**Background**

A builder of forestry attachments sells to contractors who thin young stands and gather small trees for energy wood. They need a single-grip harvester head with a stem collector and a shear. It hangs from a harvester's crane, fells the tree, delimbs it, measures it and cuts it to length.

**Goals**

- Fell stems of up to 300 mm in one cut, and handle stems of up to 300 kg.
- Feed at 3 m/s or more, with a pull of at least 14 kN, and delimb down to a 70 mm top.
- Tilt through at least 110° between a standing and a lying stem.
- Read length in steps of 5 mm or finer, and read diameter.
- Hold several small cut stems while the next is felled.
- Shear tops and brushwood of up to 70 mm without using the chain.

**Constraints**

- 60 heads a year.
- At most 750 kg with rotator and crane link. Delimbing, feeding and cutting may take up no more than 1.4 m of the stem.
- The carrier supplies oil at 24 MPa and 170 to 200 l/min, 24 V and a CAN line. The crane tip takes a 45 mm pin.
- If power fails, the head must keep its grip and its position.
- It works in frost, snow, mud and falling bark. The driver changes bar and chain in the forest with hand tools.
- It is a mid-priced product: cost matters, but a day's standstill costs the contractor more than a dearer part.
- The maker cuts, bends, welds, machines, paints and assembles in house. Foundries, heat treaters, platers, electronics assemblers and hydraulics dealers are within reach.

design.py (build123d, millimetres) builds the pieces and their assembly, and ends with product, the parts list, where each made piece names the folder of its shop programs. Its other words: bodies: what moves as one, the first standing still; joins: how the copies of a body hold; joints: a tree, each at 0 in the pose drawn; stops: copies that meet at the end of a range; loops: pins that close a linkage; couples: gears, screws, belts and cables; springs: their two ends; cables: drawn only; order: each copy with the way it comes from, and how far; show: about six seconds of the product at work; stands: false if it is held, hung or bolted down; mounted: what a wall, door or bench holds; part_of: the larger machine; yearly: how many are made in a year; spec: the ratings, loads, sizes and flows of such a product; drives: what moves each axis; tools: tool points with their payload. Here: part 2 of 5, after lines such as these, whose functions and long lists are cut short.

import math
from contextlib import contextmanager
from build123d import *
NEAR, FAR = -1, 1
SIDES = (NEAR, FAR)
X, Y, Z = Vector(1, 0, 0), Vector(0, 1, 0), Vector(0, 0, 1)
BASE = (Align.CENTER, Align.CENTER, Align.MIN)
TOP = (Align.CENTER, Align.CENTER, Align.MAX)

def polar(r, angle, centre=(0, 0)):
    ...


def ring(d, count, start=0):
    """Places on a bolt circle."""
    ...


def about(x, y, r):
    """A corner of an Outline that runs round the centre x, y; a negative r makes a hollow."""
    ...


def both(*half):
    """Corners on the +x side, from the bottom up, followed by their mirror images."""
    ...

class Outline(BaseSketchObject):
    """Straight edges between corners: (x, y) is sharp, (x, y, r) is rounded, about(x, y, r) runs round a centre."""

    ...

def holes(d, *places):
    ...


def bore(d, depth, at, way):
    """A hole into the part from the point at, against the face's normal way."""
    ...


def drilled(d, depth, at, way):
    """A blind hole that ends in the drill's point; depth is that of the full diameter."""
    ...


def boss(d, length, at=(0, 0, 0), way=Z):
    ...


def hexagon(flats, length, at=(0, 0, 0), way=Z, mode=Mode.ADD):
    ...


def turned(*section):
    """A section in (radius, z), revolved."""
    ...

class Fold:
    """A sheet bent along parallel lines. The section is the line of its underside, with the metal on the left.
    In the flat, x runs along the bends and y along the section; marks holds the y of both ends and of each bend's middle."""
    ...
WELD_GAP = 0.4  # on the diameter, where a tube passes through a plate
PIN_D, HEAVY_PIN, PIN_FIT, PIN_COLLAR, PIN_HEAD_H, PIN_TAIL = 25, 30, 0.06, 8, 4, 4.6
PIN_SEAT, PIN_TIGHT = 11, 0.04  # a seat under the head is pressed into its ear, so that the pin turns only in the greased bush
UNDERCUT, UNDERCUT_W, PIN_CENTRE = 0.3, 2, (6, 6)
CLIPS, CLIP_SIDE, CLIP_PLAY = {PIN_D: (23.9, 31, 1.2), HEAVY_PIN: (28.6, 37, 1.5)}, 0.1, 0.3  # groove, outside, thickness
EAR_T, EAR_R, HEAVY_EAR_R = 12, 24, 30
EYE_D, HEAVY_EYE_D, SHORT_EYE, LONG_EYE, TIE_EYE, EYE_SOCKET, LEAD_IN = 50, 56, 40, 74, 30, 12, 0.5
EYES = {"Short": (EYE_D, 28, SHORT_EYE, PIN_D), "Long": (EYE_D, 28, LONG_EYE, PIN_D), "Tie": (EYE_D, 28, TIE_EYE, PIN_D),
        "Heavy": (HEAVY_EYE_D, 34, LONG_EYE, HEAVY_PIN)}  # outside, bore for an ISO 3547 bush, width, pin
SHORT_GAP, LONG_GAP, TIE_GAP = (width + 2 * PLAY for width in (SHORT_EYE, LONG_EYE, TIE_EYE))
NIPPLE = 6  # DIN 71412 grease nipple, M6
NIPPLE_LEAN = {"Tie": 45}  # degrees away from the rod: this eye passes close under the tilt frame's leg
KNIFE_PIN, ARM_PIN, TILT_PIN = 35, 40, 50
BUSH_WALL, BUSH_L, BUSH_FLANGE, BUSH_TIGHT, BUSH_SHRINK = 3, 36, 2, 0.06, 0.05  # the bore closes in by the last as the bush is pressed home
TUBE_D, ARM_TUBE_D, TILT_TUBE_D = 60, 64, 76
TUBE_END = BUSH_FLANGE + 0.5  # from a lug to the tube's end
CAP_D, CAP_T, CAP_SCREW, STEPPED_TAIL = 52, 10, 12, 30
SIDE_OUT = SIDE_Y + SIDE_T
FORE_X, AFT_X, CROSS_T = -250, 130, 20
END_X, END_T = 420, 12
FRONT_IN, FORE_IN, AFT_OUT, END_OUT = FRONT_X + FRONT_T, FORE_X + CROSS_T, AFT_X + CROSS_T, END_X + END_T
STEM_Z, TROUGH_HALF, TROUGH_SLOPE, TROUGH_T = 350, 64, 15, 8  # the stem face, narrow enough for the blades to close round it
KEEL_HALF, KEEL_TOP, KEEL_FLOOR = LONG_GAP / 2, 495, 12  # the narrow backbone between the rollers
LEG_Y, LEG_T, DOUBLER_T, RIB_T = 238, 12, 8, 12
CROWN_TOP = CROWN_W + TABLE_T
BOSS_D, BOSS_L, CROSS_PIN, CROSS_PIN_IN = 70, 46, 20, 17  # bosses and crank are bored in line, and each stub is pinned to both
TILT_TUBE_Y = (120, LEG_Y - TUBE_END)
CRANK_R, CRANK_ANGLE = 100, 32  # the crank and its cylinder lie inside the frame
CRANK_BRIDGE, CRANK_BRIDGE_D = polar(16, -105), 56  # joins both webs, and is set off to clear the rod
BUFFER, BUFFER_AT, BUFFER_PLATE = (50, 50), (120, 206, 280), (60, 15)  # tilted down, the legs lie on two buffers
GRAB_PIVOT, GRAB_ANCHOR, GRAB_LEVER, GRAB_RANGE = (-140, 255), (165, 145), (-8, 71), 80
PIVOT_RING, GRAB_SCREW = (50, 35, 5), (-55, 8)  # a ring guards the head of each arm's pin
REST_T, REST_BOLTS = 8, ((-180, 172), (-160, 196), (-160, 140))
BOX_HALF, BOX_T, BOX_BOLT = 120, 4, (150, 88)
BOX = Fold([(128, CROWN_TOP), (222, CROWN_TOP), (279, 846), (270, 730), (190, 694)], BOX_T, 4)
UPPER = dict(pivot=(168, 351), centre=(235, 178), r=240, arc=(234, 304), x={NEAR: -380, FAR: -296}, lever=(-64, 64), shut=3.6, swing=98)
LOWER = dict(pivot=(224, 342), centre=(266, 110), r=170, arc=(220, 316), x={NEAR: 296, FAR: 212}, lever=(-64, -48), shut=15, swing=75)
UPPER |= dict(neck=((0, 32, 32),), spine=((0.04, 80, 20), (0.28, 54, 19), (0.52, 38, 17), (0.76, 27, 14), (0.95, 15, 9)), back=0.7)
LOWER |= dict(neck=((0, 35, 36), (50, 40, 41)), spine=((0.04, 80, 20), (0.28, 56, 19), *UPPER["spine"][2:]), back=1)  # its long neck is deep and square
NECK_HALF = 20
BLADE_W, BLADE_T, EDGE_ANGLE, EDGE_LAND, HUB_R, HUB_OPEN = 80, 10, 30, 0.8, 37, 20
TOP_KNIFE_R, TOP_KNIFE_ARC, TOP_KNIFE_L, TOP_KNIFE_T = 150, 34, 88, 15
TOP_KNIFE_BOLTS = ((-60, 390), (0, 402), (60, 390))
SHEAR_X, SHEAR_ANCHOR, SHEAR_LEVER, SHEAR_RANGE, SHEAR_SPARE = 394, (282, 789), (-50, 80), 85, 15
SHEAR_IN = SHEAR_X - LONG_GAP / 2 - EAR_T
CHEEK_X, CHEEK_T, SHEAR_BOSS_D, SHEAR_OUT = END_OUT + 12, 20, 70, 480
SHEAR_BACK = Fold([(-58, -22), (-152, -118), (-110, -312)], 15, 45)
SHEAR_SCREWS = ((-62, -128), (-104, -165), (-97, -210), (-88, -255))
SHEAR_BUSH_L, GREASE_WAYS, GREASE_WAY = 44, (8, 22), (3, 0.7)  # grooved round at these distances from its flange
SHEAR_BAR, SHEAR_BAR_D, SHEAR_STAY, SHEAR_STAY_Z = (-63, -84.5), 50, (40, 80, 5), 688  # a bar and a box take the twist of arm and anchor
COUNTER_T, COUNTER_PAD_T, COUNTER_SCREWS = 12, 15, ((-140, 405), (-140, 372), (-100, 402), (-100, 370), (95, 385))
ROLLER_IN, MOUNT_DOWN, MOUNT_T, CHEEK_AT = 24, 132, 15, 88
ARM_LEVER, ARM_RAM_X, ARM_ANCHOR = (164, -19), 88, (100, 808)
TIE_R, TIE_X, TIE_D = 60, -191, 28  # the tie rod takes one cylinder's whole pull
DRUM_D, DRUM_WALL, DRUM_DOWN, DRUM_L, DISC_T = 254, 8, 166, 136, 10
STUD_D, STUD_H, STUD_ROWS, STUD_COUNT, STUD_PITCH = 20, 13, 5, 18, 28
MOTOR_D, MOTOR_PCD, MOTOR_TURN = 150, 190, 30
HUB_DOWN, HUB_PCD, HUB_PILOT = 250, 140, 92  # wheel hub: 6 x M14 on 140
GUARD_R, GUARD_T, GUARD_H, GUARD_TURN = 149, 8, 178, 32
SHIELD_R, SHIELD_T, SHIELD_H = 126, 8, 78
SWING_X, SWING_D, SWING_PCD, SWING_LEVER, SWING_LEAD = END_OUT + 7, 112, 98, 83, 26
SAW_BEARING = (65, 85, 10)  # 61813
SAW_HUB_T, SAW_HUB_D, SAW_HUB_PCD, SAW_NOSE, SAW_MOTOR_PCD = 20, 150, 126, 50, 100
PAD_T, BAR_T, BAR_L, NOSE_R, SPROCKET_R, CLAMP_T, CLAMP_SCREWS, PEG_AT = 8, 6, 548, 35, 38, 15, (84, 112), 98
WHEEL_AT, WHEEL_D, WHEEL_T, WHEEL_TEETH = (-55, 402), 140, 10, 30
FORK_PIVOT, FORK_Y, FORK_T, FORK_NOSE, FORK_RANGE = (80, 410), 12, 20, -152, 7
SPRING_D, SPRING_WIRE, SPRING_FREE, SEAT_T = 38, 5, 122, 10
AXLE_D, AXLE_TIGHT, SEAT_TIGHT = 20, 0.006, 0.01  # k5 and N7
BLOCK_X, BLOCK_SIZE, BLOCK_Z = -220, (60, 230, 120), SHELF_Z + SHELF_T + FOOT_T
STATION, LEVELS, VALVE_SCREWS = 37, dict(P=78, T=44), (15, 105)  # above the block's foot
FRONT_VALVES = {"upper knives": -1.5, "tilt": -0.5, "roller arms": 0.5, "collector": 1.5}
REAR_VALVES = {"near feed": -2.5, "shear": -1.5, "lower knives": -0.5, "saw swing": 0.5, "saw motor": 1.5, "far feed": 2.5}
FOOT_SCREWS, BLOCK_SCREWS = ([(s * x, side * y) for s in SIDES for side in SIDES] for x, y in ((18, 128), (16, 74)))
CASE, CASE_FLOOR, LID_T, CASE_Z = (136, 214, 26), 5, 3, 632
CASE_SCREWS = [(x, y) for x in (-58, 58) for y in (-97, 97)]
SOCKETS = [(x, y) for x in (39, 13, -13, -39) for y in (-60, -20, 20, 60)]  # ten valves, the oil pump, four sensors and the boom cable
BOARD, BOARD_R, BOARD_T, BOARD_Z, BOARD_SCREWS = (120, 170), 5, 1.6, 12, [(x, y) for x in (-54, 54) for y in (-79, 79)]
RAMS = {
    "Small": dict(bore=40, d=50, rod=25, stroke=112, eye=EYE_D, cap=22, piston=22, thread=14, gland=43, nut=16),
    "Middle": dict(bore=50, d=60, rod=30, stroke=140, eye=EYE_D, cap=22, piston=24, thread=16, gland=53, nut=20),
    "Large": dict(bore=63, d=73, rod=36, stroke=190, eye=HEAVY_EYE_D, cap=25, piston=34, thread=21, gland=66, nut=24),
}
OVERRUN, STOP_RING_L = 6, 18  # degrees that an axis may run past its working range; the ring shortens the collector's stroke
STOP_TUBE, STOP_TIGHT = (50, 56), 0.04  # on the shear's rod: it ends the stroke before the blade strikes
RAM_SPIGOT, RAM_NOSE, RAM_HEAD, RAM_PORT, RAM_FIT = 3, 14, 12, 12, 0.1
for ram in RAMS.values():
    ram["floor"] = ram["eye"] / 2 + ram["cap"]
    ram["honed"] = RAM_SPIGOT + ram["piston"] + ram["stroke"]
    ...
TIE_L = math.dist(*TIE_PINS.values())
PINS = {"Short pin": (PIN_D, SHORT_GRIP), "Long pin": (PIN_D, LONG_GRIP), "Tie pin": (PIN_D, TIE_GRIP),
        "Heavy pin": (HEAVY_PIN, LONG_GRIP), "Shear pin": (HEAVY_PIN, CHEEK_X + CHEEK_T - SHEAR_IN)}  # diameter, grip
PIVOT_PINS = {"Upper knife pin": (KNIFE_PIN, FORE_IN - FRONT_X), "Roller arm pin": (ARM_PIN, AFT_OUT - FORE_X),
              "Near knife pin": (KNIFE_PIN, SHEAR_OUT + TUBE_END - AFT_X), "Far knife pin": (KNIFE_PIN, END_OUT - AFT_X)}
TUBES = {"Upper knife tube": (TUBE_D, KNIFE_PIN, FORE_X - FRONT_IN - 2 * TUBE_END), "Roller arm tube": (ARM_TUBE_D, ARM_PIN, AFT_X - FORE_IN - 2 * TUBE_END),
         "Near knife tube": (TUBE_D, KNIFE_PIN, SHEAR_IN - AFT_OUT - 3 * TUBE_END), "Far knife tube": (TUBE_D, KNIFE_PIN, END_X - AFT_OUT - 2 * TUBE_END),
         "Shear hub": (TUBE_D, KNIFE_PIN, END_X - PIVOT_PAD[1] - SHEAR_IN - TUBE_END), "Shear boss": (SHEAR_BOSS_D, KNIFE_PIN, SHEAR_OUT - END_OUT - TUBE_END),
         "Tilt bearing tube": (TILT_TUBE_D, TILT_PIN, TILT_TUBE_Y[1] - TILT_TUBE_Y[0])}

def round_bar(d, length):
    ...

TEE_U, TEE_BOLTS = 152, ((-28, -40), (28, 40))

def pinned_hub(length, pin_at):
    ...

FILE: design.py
def make_leg_boss():
    return pinned_hub(BOSS_L, BOSS_L - CROSS_PIN_IN)


CRANK_HUB_L, CRANK_PIN_AT = TILT_TUBE_Y[0] - TUBE_END - LONG_GAP / 2, 45


def make_crank_hub():
    return pinned_hub(CRANK_HUB_L, CRANK_PIN_AT)


def make_crank_bridge():
    return round_bar(CRANK_BRIDGE_D, LONG_GAP)


def make_crank_web():
    with BuildPart() as plate:
        with BuildSketch():
            Outline(about(0, 0, 50), about(CRANK_R, 0, HEAVY_EAR_R))
            holes(BOSS_D + WELD_GAP, (0, 0))
            holes(HEAVY_PIN, (CRANK_R, 0))
        extrude(amount=EAR_T)
    return plate.part


STUB_L, STUB_HEAD, STUB_SOCKET = LEG_Y + BOSS_L - LONG_GAP / 2 - 14, (58, 6), (14, 8)  # z = 0 is under its head
STUB_PINS = (CROSS_PIN_IN, LEG_Y + BOSS_L - LONG_GAP / 2 - CRANK_PIN_AT)


def stub_profile():
    r, head, height = (TILT_PIN - PIN_FIT) / 2, STUB_HEAD[0] / 2, STUB_HEAD[1]
    return [(head - 2, height), (head, height - 2), (head, 0), (r, 0), (r, 3 - STUB_L), (r - 1.5, -STUB_L)]


def make_tilt_stub():
    with BuildPart() as shaft:
        add(headed_pin(stub_profile(), centre=False))
        for z in STUB_PINS:
            bore(CROSS_PIN, TILT_PIN, (TILT_PIN / 2, 0, -z), X)
        bore(*STUB_SOCKET, (0, 0, STUB_HEAD[1]), Z)
    return shaft.part


def buffer_plate(length):
    with BuildSketch() as flat:
        Outline((0, -BUFFER_PLATE[0] / 2), (length, -BUFFER_PLATE[0] / 2, 12), (length, BUFFER_PLATE[0] / 2, 12), (0, BUFFER_PLATE[0] / 2))
    return flat.sketch


def make_buffer_seat():
    with BuildPart() as plate:
        with BuildSketch():
            add(buffer_plate(BUFFER_AT[1] + 28 - SIDE_OUT))
            holes(10, (BUFFER_AT[1] - SIDE_OUT, 0))
        extrude(amount=BUFFER_PLATE[1])
    return plate.part


def make_buffer_striker():
    with BuildPart() as plate:
        extrude(buffer_plate(LEG_Y + 28 - BUFFER_AT[1]), BUFFER_PLATE[1])
    return plate.part


CHANNEL, CHANNEL_W = Fold([(100, LEG_Y), (100, 184), (4, 184), (4, LEG_Y)], 5, 5), (250, 440)  # inside each leg; the far one guards the collector's hoses


def flat_hose_channel():
    with BuildSketch() as flat:
        Rectangle(CHANNEL_W[1] - CHANNEL_W[0], CHANNEL.marks[-1], align=Align.MIN)
    return flat.sketch


def make_hose_channel():
    with BuildPart() as sheet:
        add(CHANNEL.bent(flat_hose_channel()))
    return sheet.part


def flat_box_wrap():
    half = BOX_HALF + BOX_T
    with BuildSketch() as flat:
        Outline(*both((108, 0, 14), (108, 72), (half, 80), (half, BOX.marks[-1], 6)))
        holes(13.5, *((s * BOX_BOLT[1], BOX_BOLT[0] - BOX.section[0].X) for s in SIDES))
    return flat.sketch


def make_box_wrap():
    with BuildPart() as sheet:
        add(BOX.bent(flat_box_wrap()))
    return sheet.part


def make_box_side():
    with BuildPart() as plate:
        with BuildSketch():
            Outline((202, CROWN_TOP), *((p.X, p.Y, BOX.r) for p in BOX.section[1:-1]), (BOX.section[-1].X, BOX.section[-1].Y), (148, 696, 3), (168, 750, 20), (202, 790, 30))
        extrude(amount=BOX_T)
    return plate.part


def make_stem_rest():
    half = ((0, -168), (70, -168, 30), (130, -140, 20), (214, -142, 15), (228, -268, 3), (110, -198, 80), (0, -190))
    with BuildPart() as plate:
        with BuildSketch():
            Outline(*[(c[1], c[0], *c[2:]) for c in both(*half)])
            holes(13.5, *((u, s * y) for u, y in REST_BOLTS for s in SIDES))
        extrude(amount=REST_T)
    return plate.part


def make_collector_finger():
    with BuildPart() as plate:
        with BuildSketch():
            Outline(about(*GRAB_LEVER, EAR_R), (-66, 22, 60), (-104, -80, 120), (-114, -215, 200), about(-94, -320, 7), (-86, -215, 200), (-70, -95, 100), (-42, -42, 30), about(0, 0, 36))
            holes(EYE_D + WELD_GAP, (0, 0))
            holes(PIN_D, GRAB_LEVER)
            holes(10, GRAB_SCREW)
        extrude(amount=EAR_T)
    return plate.part


def make_collector_ear():
    with BuildPart() as plate:
        with BuildSketch():
            Outline(about(*GRAB_LEVER, EAR_R), (-66, 22, 20), (-72, -16, 10), about(0, 0, 36))
            holes(EYE_D + WELD_GAP, (0, 0))
            holes(PIN_D, GRAB_LEVER)
            holes(10, GRAB_SCREW)
        extrude(amount=EAR_T)
    return plate.part


# ---------------------------------------------------------------- knives and shear
def blade_section(r, stock=0.0):
    """(radius, along the pin) of a blade with an edge at each side; stock is left on the bevels for grinding."""
    land = EDGE_LAND + stock / math.cos(math.radians(EDGE_ANGLE))
    run = (BLADE_T - land) / math.tan(math.radians(EDGE_ANGLE))
    half = [(r, BLADE_W / 2), (r + land, BLADE_W / 2), (r + BLADE_T, BLADE_W / 2 - run)]
    return [*half, *((p[0], -p[1]) for p in reversed(half))]


def knife_arm(knife, stock=0.0):
    """A cast arm, drawn shut: a saddle for the tube, a spine that runs out toward the tip, and the curved blade."""
    (cx, cy), r, (root, tip) = knife["centre"], knife["r"], knife["arc"]
    spine, back = knife["spine"], knife["back"]
    neck = math.degrees(math.atan2(*polar(r + spine[0][1] / 2, root, (cx, cy))[::-1]))

    def radial(angle):
        return Plane((cx, cy, 0), x_dir=polar(1, angle), z_dir=polar(1, angle - 90))

    def rib(inner, outer, half):
        return (inner, -half, 2), (outer, -half * back, half / 3), (outer, half * back, half / 3), (inner, half, 2)

    with BuildPart() as arm:
        for distance, inner, outer in knife["neck"]:
            with BuildSketch(Plane(polar(distance, neck), x_dir=polar(1, neck - 90), z_dir=polar(1, neck + 180))):
                Outline(*rib(-inner, outer, NECK_HALF))
        for share, depth, half in spine:
            with BuildSketch(radial(root + share * (tip - root))):
                Outline(*rib(r + 4, r + depth, half))
        loft()
        with BuildSketch(radial(root)):
            Outline(*blade_section(r, stock))
        revolve(axis=Axis((cx, cy, 0), Z), revolution_arc=tip - root)
        with BuildSketch(Plane((*polar(r - 40, tip, (cx, cy)), 0), x_dir=polar(1, tip + 90), z_dir=polar(1, tip))):  # the tip is pointed
            for s in SIDES:
                Outline((4, s * 12), (-75, s * (BLADE_W / 2 + 1)), (4, s * (BLADE_W / 2 + 1)))
        extrude(amount=70, mode=Mode.SUBTRACT)
        with BuildSketch():
            Circle(HUB_R)
            with Locations((-HUB_OPEN, 0)):  # open where the cylinder's rod passes
                Rectangle(HUB_R, 2 * HUB_R, align=(Align.MAX, Align.CENTER), mode=Mode.SUBTRACT)
        extrude(amount=SHORT_GAP / 2, both=True)
        Cylinder((TUBE_D + WELD_GAP) / 2, SHORT_GAP, mode=Mode.SUBTRACT)
    return arm.part


def make_upper_knife():
    return knife_arm(UPPER)


def make_lower_knife():
    return knife_arm(LOWER)


def make_upper_knife_ear():
    with BuildPart() as plate:
        with BuildSketch():
            Outline(about(*UPPER["lever"], 26), (-42, -5, 40), (-28, -52, 40), about(48, -98, 8), (44, -55, 20), about(0, 0, 42))
            holes(TUBE_D + WELD_GAP, (0, 0))
            holes(PIN_D, UPPER["lever"])
        extrude(amount=EAR_T)
    return plate.part


def make_lower_knife_ear():
    with BuildPart() as plate:
        with BuildSketch():
            Outline(about(*LOWER["lever"], EAR_R), about(0, 0, 42))
            holes(TUBE_D + WELD_GAP, (0, 0))
            holes(PIN_D, LOWER["lever"])
        extrude(amount=EAR_T)
    return plate.part


def top_knife_section(stock=0.0):
    r, land = TOP_KNIFE_R, EDGE_LAND + stock / math.cos(math.radians(EDGE_ANGLE))
    run = (12 - land) / math.tan(math.radians(EDGE_ANGLE))
    return (r, 0), (r + 24, 0), (r + 24, TOP_KNIFE_T), (r + 12, TOP_KNIFE_T + 22, 30), (r + 12, TOP_KNIFE_L - run), (r + land, TOP_KNIFE_L), (r, TOP_KNIFE_L)


TOP_KNIFE_HOLES = [(y, z - STEM_Z + TOP_KNIFE_R) for y, z in TOP_KNIFE_BOLTS]


def make_top_knife(stock=0.0):
    with BuildPart() as knife:
        with BuildSketch(Plane((0, 0, 0), x_dir=polar(1, 90 - TOP_KNIFE_ARC), z_dir=polar(1, -TOP_KNIFE_ARC))):
            Outline(*top_knife_section(stock))
        revolve(revolution_arc=2 * TOP_KNIFE_ARC)
        with BuildSketch():
            Outline(*both((0, TOP_KNIFE_R + 10), polar(TOP_KNIFE_R + 10, 92 - TOP_KNIFE_ARC), about(*TOP_KNIFE_HOLES[2], 20), (14, TOP_KNIFE_HOLES[1][1] + 20, 20)))
            if not stock:
                holes(15.5, *TOP_KNIFE_HOLES)
        extrude(amount=TOP_KNIFE_T)
    return knife.part


def make_shear_cheek():
    with BuildPart() as plate:
        with BuildSketch():
            Outline(about(*SHEAR_LEVER, 34), (-76, 5, 60), (-72, -28, 40), (-158, -116, 50), (-112, -322, 40), (-66, -345, 5), (-70, -240, 200), (-82, -165, 40), (-52, -128, 30), (-22, -104, 20), (-6, -54, 20), about(0, 0, 48))
            holes(SHEAR_BOSS_D + WELD_GAP, (0, 0))
            holes(HEAVY_PIN, SHEAR_LEVER)
            holes(10, *SHEAR_SCREWS)
        extrude(amount=CHEEK_T)
    return plate.part


def make_shear_ear():
    with BuildPart() as plate:
        with BuildSketch():
            Outline(about(*SHEAR_LEVER, HEAVY_EAR_R), (-80, -10, 120), (-108, -68, 8), about(*SHEAR_BAR, 34), about(0, 0, 43))
            holes(TUBE_D + WELD_GAP, (0, 0))
            holes(HEAVY_PIN, SHEAR_LEVER)
        extrude(amount=EAR_T)
    return plate.part


def make_shear_bar():
    return round_bar(SHEAR_BAR_D, CHEEK_X - SHEAR_IN - EAR_T)


def make_shear_collar():  # carries the cylinder's pin close to its eye
    with BuildPart() as plate:
        with BuildSketch():
            Circle(EYE_D / 2)
            holes(HEAVY_PIN, (0, 0))
        extrude(amount=CHEEK_X - END_OUT)
    return plate.part


def flat_shear_back():
    wide, (_, knee, end) = CHEEK_X - SHEAR_IN - EAR_T, SHEAR_BACK.marks
    with BuildSketch() as flat:
        Outline((0, 0), (0, end), (-18, end, 8), (-58, knee + 34), (-58, knee - 30), (-wide, 66), (-wide, 0))
    return flat.sketch


def make_shear_back():
    with BuildPart() as sheet:
        add(SHEAR_BACK.bent(flat_shear_back()))
    return sheet.part


SHEAR_EDGE = ((46, -296), (17, -112))


def on_shear_back(distance):
    """A point of the back's inner face, so far along its long leg; the blade bears there, so that its screws only hold it flat."""
    knee, end = SHEAR_BACK.section[1:]
    way = (end - knee).normalized()
    at = knee + way * distance + Z.cross(way) * SHEAR_BACK.t
    return at.X, at.Y


SHEAR_BLADE = (*SHEAR_EDGE, (-28, -102, 6), (-44, -114, 10), (-112, -114, 20), (*on_shear_back(36), 10), (*on_shear_back(196), 6), (22, -312, 10))


def make_shear_blade():
    (x0, y0), (x1, y1) = SHEAR_EDGE
    with BuildPart() as blade:
        with BuildSketch():
            Outline(*SHEAR_BLADE)
        extrude(amount=BLADE_T)
        with BuildSketch(Plane((x0, y0, 0), x_dir=(y0 - y1, x1 - x0, 0), z_dir=(x1 - x0, y1 - y0, 0))):
            Outline((-1, 0), ((BLADE_T - EDGE_LAND) / math.tan(math.radians(EDGE_ANGLE)), 0), (0, BLADE_T - EDGE_LAND), (-1, BLADE_T - EDGE_LAND))
        extrude(amount=300, both=True, mode=Mode.SUBTRACT)
        with Locations(*(Plane((*p, 0), z_dir=-Z) for p in SHEAR_SCREWS)):
            CounterSinkHole(5.5, 11.2, counter_sink_angle=90)
    return blade.part


def make_counter_bar():
    with BuildPart() as plate:
        with BuildSketch():
            Outline((-160, 352, 6), (-142, 335), (0, 352), (122, 356, 5), (122, 406, 8), (72, 406, 8), (62, 386, 8), (-70, 378, 8), (-78, 424, 8), (-160, 424, 8))
            holes(13.5, *COUNTER_SCREWS)
        extrude(amount=COUNTER_T)
    return plate.part


def make_counter_pad():  # holds the counter bar off the end plate, so that the blade passes behind it
    with BuildPart() as plate:
        with BuildSketch():
            Outline((-158, 356, 4), (-84, 356, 4), (-66, 374), (112, 371, 4), (112, 400, 4), (-66, 400), (-80, 422, 4), (-158, 422, 4))
            holes(13.5, *COUNTER_SCREWS)
        extrude(amount=COUNTER_PAD_T)
    return plate.part


# ---------------------------------------------------------------- roller arms and rollers
MOTOR_SCREWS = ring(MOTOR_PCD, 6)
HUB_SCREWS = ring(HUB_PCD, 6)


def facets(r, turn, last):
    """Three facets round the roller's outer side; x is inward, y along the stem."""
    corner = (-r, r * math.tan(math.radians(turn / 2)))
    end = polar(last, 90 - turn, corner)
    return [end, corner, (corner[0], -corner[1]), (end[0], -end[1])]


GUARD = Fold(facets(GUARD_R + GUARD_T, GUARD_TURN, 92), GUARD_T, 18)
SHIELD = Fold(facets(SHIELD_R + SHIELD_T, 44, 62), SHIELD_T, 18)


def make_motor_plate():
    rim = facets(GUARD_R + GUARD_T + 6, GUARD_TURN, 104)
    with BuildPart() as plate:
        with BuildSketch():
            Outline(*((*p, 25) for p in rim), (45, -128, 40), (112, -62, 50), (112, 62, 50), (45, 128, 40))
            holes(MOTOR_D + 0.5, (0, 0))
            holes(12, *MOTOR_SCREWS)
        extrude(amount=MOUNT_T)
    return plate.part


def make_arm_cheek():
    with BuildPart() as plate:
        with BuildSketch():
            Outline((-30, -MOUNT_DOWN), (78, -MOUNT_DOWN), (78, -110, 20), (44, 14, 6), (20, 14), (-22, -14), (-20, -70, 80))
            holes(ARM_TUBE_D + WELD_GAP, (0, 0))
        extrude(amount=MOUNT_T)
    return plate.part


def flat_roller_guard():
    end = GUARD.marks[-1]
    with BuildSketch() as flat:
        Outline((0, 0), (0, end), (-35, end), (-55, end - 12, 15), (-GUARD_H, end - 16, 20), (-GUARD_H, 16, 20), (-55, 12, 15), (-35, 0))
    return flat.sketch


def make_roller_guard():
    with BuildPart() as sheet:
        add(GUARD.bent(flat_roller_guard()))
    return sheet.part


def flat_hose_shield():
    _, knee, _, end = SHIELD.marks
    with BuildSketch() as flat:
        Outline((0, 0), (22, 0, 6), (32, knee - 14), (32, knee + 12), (SHIELD_H, knee + 12, 5), (SHIELD_H, end - knee - 12, 5), (32, end - knee - 12), (32, end - knee + 14), (22, end, 6), (0, end))
        with Locations((SHIELD_H, end / 2 - 15), (SHIELD_H, end / 2 + 15)):
            SlotOverall(76, 16, mode=Mode.SUBTRACT)
    return flat.sketch


def make_hose_shield():
    with BuildPart() as sheet:
        add(SHIELD.bent(flat_hose_shield()))
    return sheet.part


def make_arm_lever():
    with BuildPart() as plate:
        with BuildSketch():
            Outline(about(0, 0, 44), about(*ARM_LEVER, EAR_R))
            holes(ARM_TUBE_D + WELD_GAP, (0, 0))
            holes(PIN_D, ARM_LEVER)
        extrude(amount=EAR_T)
    return plate.part


def make_tie_ear():
    with BuildPart() as plate:
        with BuildSketch():
            Outline(about(0, 0, 42), about(TIE_R, 0, EYE_D / 2))
            holes(ARM_TUBE_D + WELD_GAP, (0, 0))
            holes(PIN_D, (TIE_R, 0))
        extrude(amount=EAR_T)
    return plate.part


def tie_rod_profile():
    r, length = TIE_D / 2, TIE_L - EYE_D
    return [*((x, -z) for x, z in SPIGOT), (r - 3, 0), (r, 3), (r, length - 3), (r - 3, length), *((x, length + z) for x, z in reversed(SPIGOT))]


def make_tie_rod():
    profile = tie_rod_profile()
    return turned((0, profile[0][1]), *profile, (0, profile[-1][1]))


DRUM_BORE = DRUM_D - 2 * DRUM_WALL


def make_roller_drum():
    with BuildPart() as drum:
        with BuildSketch():
            Circle(DRUM_D / 2)
            holes(DRUM_BORE, (0, 0))
        extrude(amount=DRUM_L)
    return drum.part


def make_roller_disc():
    with BuildPart() as plate:
        with BuildSketch():
            Circle((DRUM_BORE - WELD_GAP) / 2)
            holes(HUB_PILOT + 0.5, (0, 0))
            holes(15.5, *HUB_SCREWS)
            holes(26, *ring(192, 6, 30))  # let bark and snow out
        extrude(amount=DISC_T)
    return plate.part


STUD = ((0, 0), (STUD_D / 2, 0), (STUD_D / 2, 3), (3, STUD_H), (0, STUD_H))


def make_roller_stud():
    with BuildPart() as stud:
        with BuildSketch(Plane.XZ):
            Outline(*STUD)
        revolve()
    return stud.part


# ---------------------------------------------------------------- saw swing; x runs along the bar
SWING_PIN = polar(SWING_LEVER, SWING_LEAD)
SWING_SCREWS = ring(SWING_PCD, 6, SWING_LEAD + 30)
SAW_MOTOR_SCREWS = ring(SAW_MOTOR_PCD, 4, 45)
SEAT_FROM = SAW_HUB_T + SWING_X + EAR_T - END_X
SEAT_TO = SEAT_FROM + LONG_GAP
SAW_HUB_CLIP = (62, 2.5)  # the groove of DIN 471, 65 mm; its spiral ring has no lugs, and winds in inside the holder's bore
CLAMP_END, PEG_Y, HOLDER_EDGE = CLAMP_SCREWS[1] + 34, 18, 40
OIL_INLET = (PEG_AT, -HOLDER_EDGE, EAR_T / 2)


def saw_hub_profile():
    r, collar, groove = SAW_BEARING[0] / 2, SAW_BEARING[0] / 2 + 3.3, SAW_HUB_CLIP[0] / 2
    return [(SAW_HUB_D / 2, 0), (SAW_HUB_D / 2, SAW_HUB_T), (collar, SAW_HUB_T), (collar, SEAT_FROM), (r, SEAT_FROM), (r, SEAT_TO), (groove, SEAT_TO), (groove, SEAT_TO + 2.65), (r, SEAT_TO + 2.65), (r, SEAT_TO + 6), (r - 1, SEAT_TO + 7)]


def make_saw_hub():
    with BuildPart() as hub:
        with BuildSketch(Plane.XZ):
            Outline((SAW_NOSE / 2, 0), *saw_hub_profile(), (SAW_NOSE / 2, SEAT_TO + 7))
        revolve()
        with BuildSketch():
            with Locations(*ring(SAW_HUB_PCD, 4)):
                Circle(13.5 / 2)
            with Locations(*SAW_MOTOR_SCREWS):
                Circle(10 / 2)
        extrude(amount=SAW_HUB_T, mode=Mode.SUBTRACT)
    return hub.part


def make_swing_ring():
    seat, inner, width = SAW_BEARING[1] / 2, SAW_BEARING[1] / 2 - 2.5, SAW_BEARING[2]
    with BuildPart() as housing:
        with BuildSketch(Plane.XZ):
            Outline((seat, LEAD_IN), (seat + LEAD_IN, 0), (SWING_D / 2, 0), (SWING_D / 2, LONG_GAP), (seat + LEAD_IN, LONG_GAP), (seat, LONG_GAP - LEAD_IN),
                    (seat, LONG_GAP - width), (inner, LONG_GAP - width), (inner, width), (seat, width))
        revolve()
        for p in SWING_SCREWS:
            drilled(8, 18, (*p, 0), -Z)
            drilled(8, 18, (*p, LONG_GAP), Z)
    return housing.part


def swing_plate(*arm):
    with BuildPart() as plate:
        with BuildSketch():
            Outline(about(0, 0, SWING_D / 2 + 6), *arm)
            holes(SAW_BEARING[1] - 6, (0, 0))
            holes(PIN_D, SWING_PIN)
            if len(arm) > 1:
                holes(12, *((x, 0) for x in CLAMP_SCREWS))
        extrude(amount=EAR_T)
        with Locations(*(Plane((*p, EAR_T), z_dir=Z) if len(arm) > 1 else Plane(p, z_dir=-Z) for p in SWING_SCREWS)):
            CounterSinkHole(4.5, 9, counter_sink_angle=90)
    return plate.part


def make_swing_lever():
    return swing_plate(about(*SWING_PIN, EAR_R))


def make_bar_holder():
    with BuildPart() as holder:
        add(swing_plate((66, -HOLDER_EDGE, 30), (CLAMP_END - 6, -HOLDER_EDGE, 14), (CLAMP_END - 6, 22, 14), about(*SWING_PIN, EAR_R)))
        drilled(5, HOLDER_EDGE - PEG_Y + 2, OIL_INLET, -Y)  # chain oil, on through the pad into the bar
        bore(6, 9, OIL_INLET, -Y)
        drilled(4, EAR_T / 2, (PEG_AT, -PEG_Y, EAR_T), Z)
    return holder.part


def make_bar_pad():
    with BuildPart() as plate:
        with BuildSketch():
            Outline(*((x, y, 8) for x, y in ((60, -30), (CLAMP_END - 8, -30), (CLAMP_END - 8, 18), (60, 18))))
            holes(13.5, *((x, 0) for x in CLAMP_SCREWS))
            with Locations((PEG_AT, -PEG_Y - 1)):  # the oil finds the bar wherever that is set
                SlotOverall(18, 7, mode=Mode.SUBTRACT)
        extrude(amount=PAD_T)
    return plate.part


def make_bar_clamp():
    """Its peg carries the bar along; the set screw in its end bears on a clamp screw and tensions the chain."""
    with BuildPart() as plate:
        with BuildSketch():
            Outline(*((x, y, 8) for x, y in ((56, -30), (CLAMP_END, -30), (CLAMP_END, 30), (56, 30))))
            with Locations((PEG_AT, 0)):
                SlotOverall(52, 13, mode=Mode.SUBTRACT)
            holes(8, (PEG_AT, PEG_Y))
        extrude(amount=CLAMP_T)
        bore(8, 30, (CLAMP_END, 0, CLAMP_T / 2), X)
    return plate.part


def make_chain_catcher():
    with BuildPart() as plate:
        Cylinder(48, 6, align=BASE)
        with Locations((0, 0, 6)):
            CounterSinkHole(4.5, 9, counter_sink_angle=90)
    return plate.part


# ---------------------------------------------------------------- measuring wheel
WHEEL_BEARING = (AXLE_D, 47, 14)  # 6204
FORK_OUT = FORK_Y + FORK_T
NOSE_TOP = 385


def make_measuring_wheel():
    step = 360 / WHEEL_TEETH
    with BuildPart() as wheel:
        with BuildSketch():
            Outline(*(c for k in range(WHEEL_TEETH) for c in ((*polar(WHEEL_D / 2 + 1, k * step), 1), (*polar(WHEEL_D / 2 - 10, (k + 0.5) * step), 2))))
            holes(AXLE_D, (0, 0))
        extrude(amount=WHEEL_T)
    return wheel.part


def fork_cheek(side):
    floor = STEM_Z + KEEL_FLOOR
    with BuildPart() as plate:
        with BuildSketch():
            Outline((FORK_NOSE - 22, floor), (FORK_NOSE + 10, floor), (FORK_NOSE + 24, floor + 6), about(*WHEEL_AT, 34), about(*FORK_PIVOT, 37), (WHEEL_AT[0] - 22, WHEEL_AT[1] + 35, 30), (FORK_NOSE + 32, NOSE_TOP), (FORK_NOSE - 22, NOSE_TOP))
            holes(EYE_D + WELD_GAP, FORK_PIVOT)
            holes(WHEEL_BEARING[1] - 6, WHEEL_AT)
        extrude(amount=FORK_T)
        bore(WHEEL_BEARING[1] - SEAT_TIGHT, WHEEL_BEARING[2], (*WHEEL_AT, FORK_T * (side == NEAR)), Z * -side)
        chamfer(plate.edges().filter_by(GeomType.CIRCLE).filter_by(lambda e: abs(2 * e.radius - WHEEL_BEARING[1]) < 0.1).sort_by(Axis.Z)[-(side == NEAR)], LEAD_IN)
    return plate.part


def make_near_fork_cheek():
    return fork_cheek(NEAR)


def make_far_fork_cheek():
    return fork_cheek(FAR)


def make_spring_seat():
    with BuildPart() as plate:
        with BuildSketch():
            RectangleRounded(44, 2 * FORK_OUT + 6, 4)
            holes(12, (0, 0))
        extrude(amount=SEAT_T)
    return plate.part


BRIDGE_SCREW_Y = KEEL_HALF + EAR_T / 2


def make_spring_bridge():
    with BuildPart() as plate:
        with BuildSketch():
            RectangleRounded(44, 2 * BRIDGE_SCREW_Y + 28, 8)
            holes(12, (0, 0))
            holes(6.6, *((0, s * BRIDGE_SCREW_Y) for s in SIDES))
        extrude(amount=SEAT_T)
    return plate.part


SPRING_PEG = ((5.9, -8), (5.9, 0), (12.5, 0), (12.5, 11), (10.5, 14))


def make_spring_peg():
    with BuildPart() as peg:
        with BuildSketch(Plane.XZ):
            Outline((0, -8), *SPRING_PEG, (0, 14))
        revolve()
    return peg.part


SPRING_L = KEEL_TOP - NOSE_TOP - SEAT_T


def make_wheel_spring():
    with BuildPart() as spring:
        Cylinder(SPRING_D / 2, SPRING_L, align=BASE)
        Cylinder(SPRING_D / 2 - SPRING_WIRE, SPRING_L, align=BASE, mode=Mode.SUBTRACT)
    return spring.part


SPACER_L = FORK_OUT - WHEEL_BEARING[2] - WHEEL_T / 2


def make_wheel_spacer():
    with BuildPart() as spacer:
        Cylinder(14, SPACER_L, align=BASE)
        Cylinder(AXLE_D / 2 + 0.1, SPACER_L, align=BASE, mode=Mode.SUBTRACT)
    return spacer.part

# ---------------------------------------------------------------- pins, bushes and tubes
def pin_profile(name):
    d, grip = PINS[name]
    (groove, _, clip), head, seat, r = CLIPS[d], (d + PIN_COLLAR) / 2, (d + PIN_TIGHT) / 2, (d - PIN_FIT) / 2
    at, to, end = -grip - CLIP_PLAY, -grip - CLIP_PLAY - clip - CLIP_SIDE, -grip - PIN_TAIL
    return [(head - 1, PIN_HEAD_H), (head, PIN_HEAD_H - 1), (head, 0), (seat, 0), (seat, -PIN_SEAT), (r, -PIN_SEAT - 1),
            (r, at), (groove / 2, at), (groove / 2, to), (r, to), (r, end + 1), (r - 1, end)]


def headed_pin(profile, centre=True):
    with BuildPart() as pin:
        with BuildSketch(Plane.XZ):
            Outline((0, profile[0][1]), *profile, (0, profile[-1][1]))
        revolve()
        with BuildSketch(Plane.XZ):  # relief under the head
            with Locations((profile[3][0] - UNDERCUT + 2.5, -UNDERCUT_W / 2)):
                SlotOverall(5, UNDERCUT_W)
        revolve(mode=Mode.SUBTRACT)
        if centre:
            drilled(*PIN_CENTRE, (0, 0, profile[0][1]), Z)
    return pin.part


def make_short_pin():
    return headed_pin(pin_profile("Short pin"))


def make_long_pin():
    return headed_pin(pin_profile("Long pin"))


def make_heavy_pin():
    return headed_pin(pin_profile("Heavy pin"))


def make_shear_pin():
    return headed_pin(pin_profile("Shear pin"))


def make_tie_pin():
    return headed_pin(pin_profile("Tie pin"))


AXLE_L, AXLE_HOLE, AXLE_CAP = 2 * FORK_OUT - 1, 24, (27, 5)  # the axle is short, so that its cap clamps bearings, spacers and wheel
AXLE = [(12.5, 3), (13.5, 2), (13.5, 0), ((AXLE_D + AXLE_TIGHT) / 2, 0), ((AXLE_D + AXLE_TIGHT) / 2, 1 - AXLE_L), (AXLE_D / 2 - 1, -AXLE_L)]


def make_wheel_axle():
    with BuildPart() as axle:
        add(headed_pin(AXLE, centre=False))
        drilled(5, AXLE_HOLE, (0, 0, -AXLE_L), -Z)
        bore(6, AXLE_HOLE - 4, (0, 0, -AXLE_L), -Z)
    return axle.part


def make_axle_cap():
    with BuildPart() as cap:
        boss(*AXLE_CAP)
        with Locations((0, 0, AXLE_CAP[1])):
            CounterSinkHole(3.3, 6.72, counter_sink_angle=90)
    return cap.part


PIVOT_HEAD, PIVOT_HOLE, PIVOT_DISH = 8, 32, (22, 2)


def pivot_profile(name):
    """Half a millimetre short of its grip, so that the cap clamps it in the lugs. The near knife's head lies on the shear, so that pin is drawn against a step."""
    d, grip = PIVOT_PINS[name]
    r = (d - PIN_FIT) / 2
    tail = (STEPPED_TAIL - PIN_FIT) / 2 if name == "Near knife pin" else r
    shoulder = [(r, CROSS_T - grip + 0.8), (r - 0.6, CROSS_T - grip), (tail, CROSS_T - grip)] * (tail < r)
    return [(CAP_D / 2 - 1.5, PIVOT_HEAD), (CAP_D / 2, PIVOT_HEAD - 1.5), (CAP_D / 2, 0), (r, 0), *shoulder, (tail, 2 - grip), (tail - 1.5, 0.5 - grip)]


def pivot_pin(name):
    profile = pivot_profile(name)
    with BuildPart() as pin:
        add(headed_pin(profile, centre=False))
        drilled(*PIVOT_DISH, (0, 0, PIVOT_HEAD), Z)
        drilled(CAP_SCREW, PIVOT_HOLE, (0, 0, profile[-1][1]), -Z)
    return pin.part


def make_upper_knife_pin():
    return pivot_pin("Upper knife pin")


def make_roller_arm_pin():
    return pivot_pin("Roller arm pin")


def make_near_knife_pin():
    return pivot_pin("Near knife pin")


def make_far_knife_pin():
    return pivot_pin("Far knife pin")


CAP_SINK = 2.24 * CAP_SCREW / 2


def make_pin_cap():
    with BuildPart() as cap:
        with BuildSketch(Plane.XZ):
            Outline((6.75, 0), (CAP_D / 2, 0), (CAP_D / 2, CAP_T - 2), (CAP_D / 2 - 2, CAP_T), (CAP_SINK, CAP_T), (6.75, CAP_T - CAP_SINK + 6.75))
        revolve()
    return cap.part


BUSHES = {"Knife bush": (KNIFE_PIN, BUSH_L), "Arm bush": (ARM_PIN, BUSH_L + 8), "Tilt bush": (TILT_PIN, BUSH_L + 8), "Shear bush": (KNIFE_PIN, SHEAR_BUSH_L)}


def bush_profile(name):
    pin, length = BUSHES[name]
    r = pin / 2 + BUSH_WALL + BUSH_TIGHT / 2
    return [(pin / 2 + 10, BUSH_FLANGE), (pin / 2 + 10, 0), (r, 0), (r, 2 - length), (r - 0.7, -length)]


def bush_of(tube):
    return "Shear bush" if tube.startswith("Shear") else {KNIFE_PIN: "Knife bush", ARM_PIN: "Arm bush", TILT_PIN: "Tilt bush"}[TUBES[tube][1]]


def flanged_bush(name):
    pin, length = BUSHES[name]
    r = (pin + BUSH_SHRINK) / 2
    return turned((r, BUSH_FLANGE - 0.6), (r + 0.6, BUSH_FLANGE), *bush_profile(name), (r, -length))


def make_knife_bush():
    return flanged_bush("Knife bush")


def make_arm_bush():
    return flanged_bush("Arm bush")


def make_tilt_bush():
    return flanged_bush("Tilt bush")


def make_shear_bush():
    """A nipple feeds a groove outside, and a cross hole leads on to the groove inside."""
    (width, depth), inside, outside = GREASE_WAY, (KNIFE_PIN + BUSH_SHRINK) / 2, bush_profile("Shear bush")[2][0]
    with BuildPart() as bush:
        add(flanged_bush("Shear bush"))
        with BuildSketch(Plane.XZ):
            with Locations(*((r, -z) for r in (inside, outside) for z in GREASE_WAYS)):
                Rectangle(2 * depth, width)
        revolve(mode=Mode.SUBTRACT)
        for z in GREASE_WAYS:
            bore(2.5, 2 * BUSH_WALL, (outside, 0, -z), X)
    return bush.part


def pivot_tube(name):
    """Bored for a bush at each end; a grease nipple feeds the room between them, or the groove of a single bush."""
    d, pin, length = TUBES[name]
    seat = BUSHES[bush_of(name)][1] + 2
    with BuildPart() as tube:
        Cylinder(d / 2, length, align=BASE)
        Cylinder(pin / 2 + BUSH_WALL - 0.5, length, align=BASE, mode=Mode.SUBTRACT)
        bore(pin + 2 * BUSH_WALL, seat, (0, 0, 0), -Z)
        bore(pin + 2 * BUSH_WALL, seat, (0, 0, length), Z)
        chamfer(tube.edges().filter_by(GeomType.CIRCLE).filter_by(lambda e: e.radius > d / 2 - 0.1), 1)
        bore(NIPPLE, d / 2, (d / 2, 0, GREASED[name]), X)
    return tube.part


GREASED = {"Upper knife tube": 55, "Roller arm tube": 160, "Near knife tube": 107, "Far knife tube": 215, "Tilt bearing tube": 60,
           "Shear hub": GREASE_WAYS[1], "Shear boss": TUBES["Shear boss"][2] - GREASE_WAYS[0]}


def make_upper_knife_tube():
    return pivot_tube("Upper knife tube")


def make_roller_arm_tube():
    return pivot_tube("Roller arm tube")


def make_near_knife_tube():
    return pivot_tube("Near knife tube")


def make_far_knife_tube():
    return pivot_tube("Far knife tube")


def make_shear_hub():
    return pivot_tube("Shear hub")


def make_shear_boss():
    return pivot_tube("Shear boss")


def make_tilt_bearing_tube():
    return pivot_tube("Tilt bearing tube")


# ---------------------------------------------------------------- cylinders
SPIGOT = ((EYE_SOCKET / 2 - 0.6, 8), (EYE_SOCKET / 2 - 0.1, 7.5), (EYE_SOCKET / 2 - 0.1, 0))  # locates an eye for welding
RELIEF, RELIEF_DEPTH, SEAT_OVER, STATIC_CORD = 3, 1.25, 0.3, 2  # an O-ring lies in each thread's relief, squeezed 22% by a plain bore
SEAT_LEAD = (0.5, 1.4)  # depth and length of the cone of 20 degrees that leads that ring into a piston, ISO 3601-2
PORT_FROM_END, SPOT_D, SPOT_DEPTH = 10, 18, 1.7  # banjos seal on spot faces
BARREL_PORT, BARREL_HOLE, PORT_BOSS = 8, 5, (20, 10.5)  # the rod's side is fed round the gland's nose, clear of the piston's seal
CONE_L, NOSE_GAP = 2.6, 2.5  # a cone of 15 degrees leads that seal into the honed bore
PISTON_SEAL, ROD_SEAL, WIPER = (5.5, 4.2), (4, 6.3), (4, 4)  # depth and width of the grooves: ISO 7425-1, ISO 5597 and ISO 6195
WIPER_LIP, WIPER_OPENING, SEAL_LAND, SEAL_PRESS, PISTON_PRESS = 1.5, 2.5, 5, 0.3, 0.6  # the land backs the rod seal against the oil


def nipple_way(kind):
    return Y.rotate(Axis.Z, NIPPLE_LEAN.get(kind, 0))


def eye(kind):
    outside, inside, width, _ = EYES[kind]
    with BuildPart() as tube:
        Cylinder(outside / 2, width)
        Cylinder(inside / 2, width, mode=Mode.SUBTRACT)
        chamfer(tube.edges().filter_by(GeomType.CIRCLE).group_by(SortBy.RADIUS)[-1], 1)
        chamfer(tube.edges().filter_by(GeomType.CIRCLE).group_by(SortBy.RADIUS)[0], LEAD_IN)
        bore(EYE_SOCKET, outside / 2, X * outside / 2, X)
        bore(NIPPLE, outside / 2, nipple_way(kind) * outside / 2, nipple_way(kind))
    return tube.part


def make_short_eye():
    return eye("Short")


def make_long_eye():
    return eye("Long")


def make_tie_eye():
    return eye("Tie")


def make_heavy_eye():
    return eye("Heavy")


def cap_profile(ram):
    r, lip, top = ram["d"] / 2, ram["bore"] / 2 - 0.1, ram["cap"]
    return [*((x, -z) for x, z in SPIGOT), (10, 0), (r, 5), (r, top), (lip, top), (lip, top + RAM_SPIGOT)]


def ram_cap(ram):
    port = ram["cap"] - PORT_FROM_END
    with BuildPart() as cap:
        with BuildSketch(Plane.XZ):
            Outline((0, -8), *cap_profile(ram), (0, ram["cap"] + RAM_SPIGOT))
        revolve()
        drilled(10, RAM_SPIGOT + PORT_FROM_END + 4, (0, 0, ram["cap"] + RAM_SPIGOT), Z)
        bore(10.5, ram["d"] / 2, (ram["d"] / 2, 0, port), X)
        bore(RAM_PORT, 13, (ram["d"] / 2, 0, port), X)
        bore(SPOT_D, SPOT_DEPTH, (ram["d"] / 2, 0, port), X)
    return cap.part


def ram_barrel(ram):
    r, mouth, end, honed = ram["bore"] / 2, ram["gland"] / 2, ram["barrel"], ram["honed"]
    root, core, seat = end - ram["thread"], mouth - 0.8, mouth + SEAT_OVER
    with BuildPart() as barrel:
        with BuildSketch(Plane.XZ):
            Outline((r, 0), (ram["d"] / 2, 0), (ram["d"] / 2, end), (seat + 0.3, end), (seat, end - 0.6), (seat, end - RELIEF), (mouth, end - RELIEF), (mouth, root + RELIEF),
                    (mouth + 0.2, root + RELIEF), (mouth + 0.2, root), (core, root), (core, honed + CONE_L), (r, honed))
        revolve()
        bore(BARREL_HOLE, ram["d"] / 2, (ram["d"] / 2, 0, honed + BARREL_PORT), X)
    return barrel.part


def gland_grooves(ram):
    """Where the grooves of rod seal and wiper begin; the rod is guided up to the first."""
    wiper = ram["guide"] - WIPER_LIP - WIPER[1]
    return wiper - SEAL_LAND - ROD_SEAL[1], wiper


def gland_profiles(ram):
    """Outside and inside, from the inner end."""
    r, nose, rod, end = ram["gland"] / 2, ram["bore"] / 2 - NOSE_GAP, (ram["rod"] + RAM_FIT) / 2, ram["guide"]
    head, (seal, wiper), lip = end - RAM_HEAD, gland_grooves(ram), ram["rod"] / 2 + WIPER_OPENING
    outside = [(nose, 0), (nose, RAM_NOSE), (r - 1.2, RAM_NOSE), (r, RAM_NOSE + 1.2), (r, head - RELIEF), (r - RELIEF_DEPTH, head - RELIEF), (r - RELIEF_DEPTH, head),
               (ram["d"] / 2, head), (ram["d"] / 2, end - 1.5), (ram["d"] / 2 - 1.5, end)]
    inside = [(rod + LEAD_IN, 0), (rod, 1)]
    for z, (depth, width), then in ((seal, ROD_SEAL, rod), (wiper, WIPER, lip)):
        inside += [(rod, z), (ram["rod"] / 2 + depth, z), (ram["rod"] / 2 + depth, z + width), (then, z + width)]
    return outside, [*inside, (lip, end)]


def ram_gland(ram):
    outside, inside = gland_profiles(ram)
    with BuildPart() as gland:
        with BuildSketch(Plane.XZ):
            Outline(*outside, *reversed(inside))
        revolve()
        drilled(5, 4, (-ram["d"] / 2, 0, ram["guide"] - RAM_HEAD / 2 - 1), -X)  # for a hook spanner
    return gland.part


def piston_profile(ram):
    r, root, length = (ram["bore"] - RAM_FIT) / 2, ram["bore"] / 2 - PISTON_SEAL[0], ram["piston"]
    a, b = (length - PISTON_SEAL[1]) / 2, (length + PISTON_SEAL[1]) / 2
    return [(r - 1, 0), (r, 1), (r, a), (root, a), (root, b), (r, b), (r, length - 1), (r - 1, length)]


def piston_seat(ram):
    """Lead-in and bore for the rod's O-ring, from the mouth down to the thread."""
    seat, mouth = ram["nut"] / 2 + SEAT_OVER, ram["piston"]
    return [(seat + SEAT_LEAD[0], mouth), (seat, mouth - SEAT_LEAD[1]), (seat, mouth - RELIEF), (ram["nut"] / 2, mouth - RELIEF)]


def ram_piston(ram):
    with BuildPart() as piston:
        with BuildSketch(Plane.XZ):
            Outline((ram["nut"] / 2, 0), *piston_profile(ram), *piston_seat(ram))
        revolve()
    return piston.part


def rod_profile(ram):
    r, nut, tail = ram["rod"] / 2, ram["nut"] / 2, 1 - ram["piston"]
    return [(nut - 1.2, tail), (nut, tail + 1.2), (nut, -RELIEF), (nut - RELIEF_DEPTH, -RELIEF), (nut - RELIEF_DEPTH, 0), (r - 1, 0), (r, 3), (r, ram["shank"] - 2), (r - 2, ram["shank"]), *((x, ram["shank"] + z) for x, z in reversed(SPIGOT))]


def ram_rod(ram):
    profile = rod_profile(ram)
    with BuildPart() as rod:
        with BuildSketch(Plane.XZ):
            Outline((0, profile[0][1]), *profile, (0, profile[-1][1]))
        revolve()
    return rod.part


STOP_RING = (RAMS["Small"]["bore"] + 0.05, 28)


def make_stop_ring():
    with BuildPart() as stop:
        with BuildSketch(Plane.XZ):
            Outline((STOP_RING[1] / 2, 0), (STOP_RING[0] / 2 - 1, 0), (STOP_RING[0] / 2, 1), (STOP_RING[0] / 2, STOP_RING_L), (STOP_RING[1] / 2, STOP_RING_L))
        revolve()
    return stop.part


def make_shear_stop_tube():
    return sleeve(STOP_TUBE[0], RAMS["Large"]["rod"] - STOP_TIGHT, STOP_TUBE[1])


def make_small_cap():
    return ram_cap(RAMS["Small"])


def make_small_barrel():
    return ram_barrel(RAMS["Small"])


def make_small_gland():
    return ram_gland(RAMS["Small"])


def make_small_piston():
    return ram_piston(RAMS["Small"])


def make_small_rod():
    return ram_rod(RAMS["Small"])


def make_middle_cap():
    return ram_cap(RAMS["Middle"])


def make_middle_barrel():
    return ram_barrel(RAMS["Middle"])


def make_middle_gland():
    return ram_gland(RAMS["Middle"])


def make_middle_piston():
    return ram_piston(RAMS["Middle"])


def make_middle_rod():
    return ram_rod(RAMS["Middle"])


def make_large_cap():
    return ram_cap(RAMS["Large"])


def make_large_barrel():
    return ram_barrel(RAMS["Large"])


def make_large_gland():
    return ram_gland(RAMS["Large"])


def make_large_piston():
    return ram_piston(RAMS["Large"])


def make_large_rod():
    return ram_rod(RAMS["Large"])


# ---------------------------------------------------------------- valve block and control module
LARGE_VALVES = ("near feed", "far feed", "saw motor")
TWIN_VALVES = ("upper knives", "roller arms", "lower knives")
GALLERY, GALLERY_PLUG, VALVE_WAY = 20, 22, 12
INLET_Y = {"P": -96, "T": 96}
STATIONS = [(out, name, station * STATION) for out, valves in ((-X, FRONT_VALVES), (X, REAR_VALVES)) for name, station in valves.items()]


def block_holes():
    """Mouth, outward normal, drill and depth, and any thread with its pitch and depth."""
    half, width = BLOCK_SIZE[0] / 2, BLOCK_SIZE[1]
    found = [((*p, 0), -Z, 8.5, 25, (10, 1.5, 22)) for p in BLOCK_SCREWS]
    for port, y in INLET_Y.items():
        far_end = Y * -math.copysign(1, y)
        found.append(((0, far_end.Y * width / 2, LEVELS[port]), far_end, GALLERY, width - 14, (GALLERY_PLUG, 1.5, 14.5)))
        found.append(((-half, y, LEVELS[port]), -X, GALLERY - 2, half, (27, 2, 19)))
    for out, _, y in STATIONS:
        found += [((out.X * half, y, z), out, VALVE_WAY, half - 3, None) for z in LEVELS.values()]
        found += [((out.X * half, y, z), out, 8.5, 22, (10, 1.5, 19)) for z in VALVE_SCREWS]
    return found


def make_valve_block():
    with BuildPart() as block:
        Box(*BLOCK_SIZE, align=BASE)
        for at, out, d, depth, tapped in sorted(block_holes(), key=lambda way: -way[2]):
            drilled(d, depth, at, out)
            if tapped:
                bore(tapped[0], tapped[2] + 2 * tapped[1], at, out)
    return block.part


POCKET = (BOARD[0] + 4, BOARD[1] + 4)
GASKET, GASKET_CORD, GASKET_GROOVE = (POCKET[0] + 6, POCKET[1] + 6, 9), 2.5, (3, 1.7)  # the lid squeezes the foam by 32%


def make_module_case():
    with BuildPart() as case:
        with BuildSketch():
            RectangleRounded(*CASE[:2], 8)
            holes(6.6, *CASE_SCREWS)
        extrude(amount=CASE[2])
        with BuildSketch(Plane.XY.offset(BOARD_Z)):
            RectangleRounded(*POCKET, 6)
        extrude(amount=CASE[2], mode=Mode.SUBTRACT)
        with BuildSketch(Plane.XY.offset(CASE_FLOOR)):
            RectangleRounded(POCKET[0] - 26, POCKET[1] - 6, 6)
        extrude(amount=CASE[2], mode=Mode.SUBTRACT)
        with BuildSketch(Plane.XY.offset(CASE[2])):
            for grow, mode in ((GASKET_GROOVE[0], Mode.ADD), (-GASKET_GROOVE[0], Mode.SUBTRACT)):
                RectangleRounded(GASKET[0] + grow, GASKET[1] + grow, GASKET[2] + grow / 2, mode=mode)
        extrude(amount=-GASKET_GROOVE[1], mode=Mode.SUBTRACT)
        for p in BOARD_SCREWS:
            drilled(3, 9, (*p, BOARD_Z), Z)
    return case.part


def make_module_lid():
    with BuildPart() as plate:
        with BuildSketch():
            RectangleRounded(*CASE[:2], 8)
            holes(6.6, *CASE_SCREWS)
            holes(12.4, *SOCKETS)
        extrude(amount=LID_T)
    return plate.part


def make_control_board():
    with BuildPart() as board:
        with BuildSketch():
            RectangleRounded(*BOARD, BOARD_R)
            holes(3.2, *BOARD_SCREWS)
        extrude(amount=BOARD_T)
    return board.part


TEE, TEE_PORTS = (75, 120, 30), (-11, 11)  # feeds both collector cylinders


def tee_holes():
    along = [((x, s * TEE[1] / 2, TEE[2] / 2), Y * s, 8, TEE[1] / 2 + 2, RAM_PORT, 9.5) for x in TEE_PORTS for s in SIDES]
    return along + [((x, -2.5 * x, 0), -Z, 8, TEE[2] / 2, RAM_PORT, 9.5) for x in TEE_PORTS]


def make_collector_tee():
    with BuildPart() as block:
        Box(*TEE, align=BASE)
        for at, out, d, depth, thread, thread_depth in tee_holes():
            drilled(d, depth, at, out)
            bore(thread, thread_depth + 2.5, at, out)
        for p in TEE_BOLTS:
            bore(9, TEE[2], (*p, 0), -Z)
    return block.part


# ---------------------------------------------------------------- bought parts
def cap_screw(d, length):
    with BuildPart() as screw:
        Cylinder(d / 2, length, align=TOP)
        boss({3: 5.5, 6: 10, 8: 13, 10: 16, 12: 18, 14: 21, 16: 24}[d], d)
        hexagon(0.8 * d, 0.55 * d, (0, 0, d), -Z, Mode.SUBTRACT)
    return screw.part


def hex_bolt(d, length):
    with BuildPart() as screw:
        Cylinder(d / 2, length, align=TOP)
        hexagon({8: 13, 10: 16, 12: 18, 14: 21, 16: 24}[d], {8: 5.3, 10: 6.4, 12: 7.5, 14: 8.8, 16: 10}[d])
    return screw.part


def sunk_screw(d, length):
    with BuildPart() as screw:
        with BuildSketch(Plane.XZ):
            Outline((0, 0), (1.12 * d, 0), (d / 2, -0.62 * d), (d / 2, -length), (0, -length))
        revolve()
        hexagon(0.62 * d, 0.35 * d, way=-Z, mode=Mode.SUBTRACT)
    return screw.part


def set_screw(d, length):
    with BuildPart() as screw:
        Cylinder(d / 2, length, align=TOP)
        hexagon(d / 2, d / 2, way=-Z, mode=Mode.SUBTRACT)
    return screw.part


def lock_nut(d):
    flats, height = {8: (13, 9.6), 12: (18, 14.4)}[d]
    with BuildPart() as nut:
        hexagon(flats, 0.75 * height)
        boss(0.94 * flats, height)
        bore(d, height, (0, 0, 0), -Z)
    return nut.part


def make_sensor_nut():
    with BuildPart() as nut:
        hexagon(18, 6)
        bore(12, 6, (0, 0, 0), -Z)
    return nut.part


def dowel(d, length):
    with BuildPart() as peg:
        boss(d, length)
    return peg.part


def sleeve(outside, inside, length):
    with BuildPart() as tube:
        boss(outside, length)
        bore(inside, length, (0, 0, 0), -Z)
    return tube.part


def bearing_ring(size, outer):
    inside, outside, width = size
    race = inside + 0.32 * (outside - inside)
    return sleeve(outside, race + 0.6, width) if outer else sleeve(race, inside, width)


def make_sensor_bearing():
    """The outer ring with its quadrature pickup."""
    with BuildPart() as outer:
        add(bearing_ring(WHEEL_BEARING, True))
        with Locations((0, 0, WHEEL_BEARING[2])):
            add(sleeve(46, 36, 4))
    return outer.part


def circlip(groove, outside, thickness):
    with BuildPart() as clip:
        with BuildSketch():
            Circle(outside / 2)
            holes(groove, (0, 0))
            Rectangle(outside, 3, align=(Align.MIN, Align.CENTER), mode=Mode.SUBTRACT)
        extrude(amount=thickness)
    return clip.part


def o_ring(inside, cord=STATIC_CORD):
    with BuildPart() as seal:
        Torus((inside + cord) / 2, cord / 2)
    return seal.part


def rod_seal(ram):
    """A U-cup; its lips face the oil, at z = 0."""
    r, (depth, width) = ram["rod"] / 2, ROD_SEAL
    return turned((r - SEAL_PRESS, 1), (r + 1, 0.6), (r + depth / 2, 3), (r + depth - 1, 0.6), (r + depth + SEAL_PRESS, 1), (r + depth - 0.1, width), (r + 0.1, width))


def rod_wiper(ram):
    r, (depth, width) = ram["rod"] / 2, WIPER
    return turned((r + 0.6, 0), (r + depth, 0), (r + depth, width), (r + WIPER_OPENING, width), (r + WIPER_OPENING, width + 1), (r + 0.5, width + 3), (r - SEAL_PRESS, width + 3), (r + 0.6, width - 1))


def piston_seal(ram):
    """A slide ring on its rubber energiser, drawn as one."""
    r, (depth, width) = ram["bore"] / 2, PISTON_SEAL
    half = width / 2 - 0.1
    return turned((r - depth, -half + 1), (r - depth + 1, -half), (r - 0.3, -half), (r + PISTON_PRESS, -0.8), (r + PISTON_PRESS, 0.8), (r - 0.3, half), (r - depth + 1, half), (r - depth, half - 1))


def port_boss(ram):
    """z = 0 is its sealing face; the barrel lies along x."""
    d, height = PORT_BOSS
    with BuildPart() as socket:
        Cylinder(d / 2, height + 4, align=TOP)
        bore(RAM_PORT, height + 4, (0, 0, 0), Z)
        bore(ram["d"], 2 * d, (d, 0, -height - ram["d"] / 2), X)
    return socket.part


def eye_bush(kind):
    _, outside, width, inside = EYES[kind]
    with BuildPart() as bush:
        Cylinder(outside / 2 + 0.02, width)
        Cylinder(inside / 2, width, mode=Mode.SUBTRACT)
        bore(4, 5, nipple_way(kind) * (outside / 2 + 1), nipple_way(kind))
    return bush.part


def make_grease_nipple():
    with BuildPart() as nipple:
        Cylinder(NIPPLE / 2, 5, align=TOP)
        hexagon(7, 3)
        with BuildSketch(Plane.XZ):
            Outline((0, 3), (2.2, 3), (2.2, 5.5), (3.3, 7.5, 1.5), (1.5, 10), (0, 10))
        revolve()
    return nipple.part


FERRULE, BANJO_END, MOTOR_BANJO_END, SMALL_END, LARGE_END, TWIN_Y = 16, (34, 0, 10), (56, 0, 17), 30, 48, 9
STUD_L = {12: 9, 14: 11, 22: 13, 27: 16}  # of each port's thread


def banjo(thread, body, ferrule, end, clear):
    screwed = STUD_L[thread]
    with BuildPart() as fitting:
        Cylinder(thread / 2, screwed, align=TOP)
        boss(body, 2 * end[2] - 1)
        hexagon(body - 4, 5, (0, 0, 2 * end[2] - 1))
        boss(ferrule, end[0] - 4, (4, 0, end[2]), X)
        bore(clear + 1, screwed + end[2] + clear / 2 + 1, (0, 0, -screwed), -Z)
        bore(clear, end[0], end, X)
    return fitting.part


def adaptor(thread, flats, ferrule, length, clear, outlets=(0,)):
    with BuildPart() as fitting:
        Cylinder(thread / 2, STUD_L[thread], align=TOP)
        if len(outlets) > 1:
            Box(2 * max(outlets) + ferrule, flats, 12, align=BASE)
            with Locations((0, 0, 6)):
                Box(2 * max(outlets), clear, clear, mode=Mode.SUBTRACT)
        else:
            hexagon(flats, 12)
        for x in outlets:
            boss(ferrule, length - 12, (x, 0, 12))
            bore(clear, length - 6, (x, 0, length), Z)
        bore(clear, STUD_L[thread] + 7, (0, 0, -STUD_L[thread]), -Z)
    return fitting.part


INLET_STUD, INLET_NUT, INLET_KNEES, INLET_L = (12, 26), (14, 36), ((-50, 0), (-37, 140)), 126  # hexagon and cone; the swivel nut; x and height of the two bends


def make_inlet_stud():
    with BuildPart() as fitting:
        Cylinder(27 / 2, STUD_L[27], align=TOP)
        hexagon(32, INLET_STUD[0])
        boss(30, INLET_STUD[1])
        bore(18, INLET_STUD[1] + STUD_L[27], (0, 0, INLET_STUD[1]), Z)
    return fitting.part
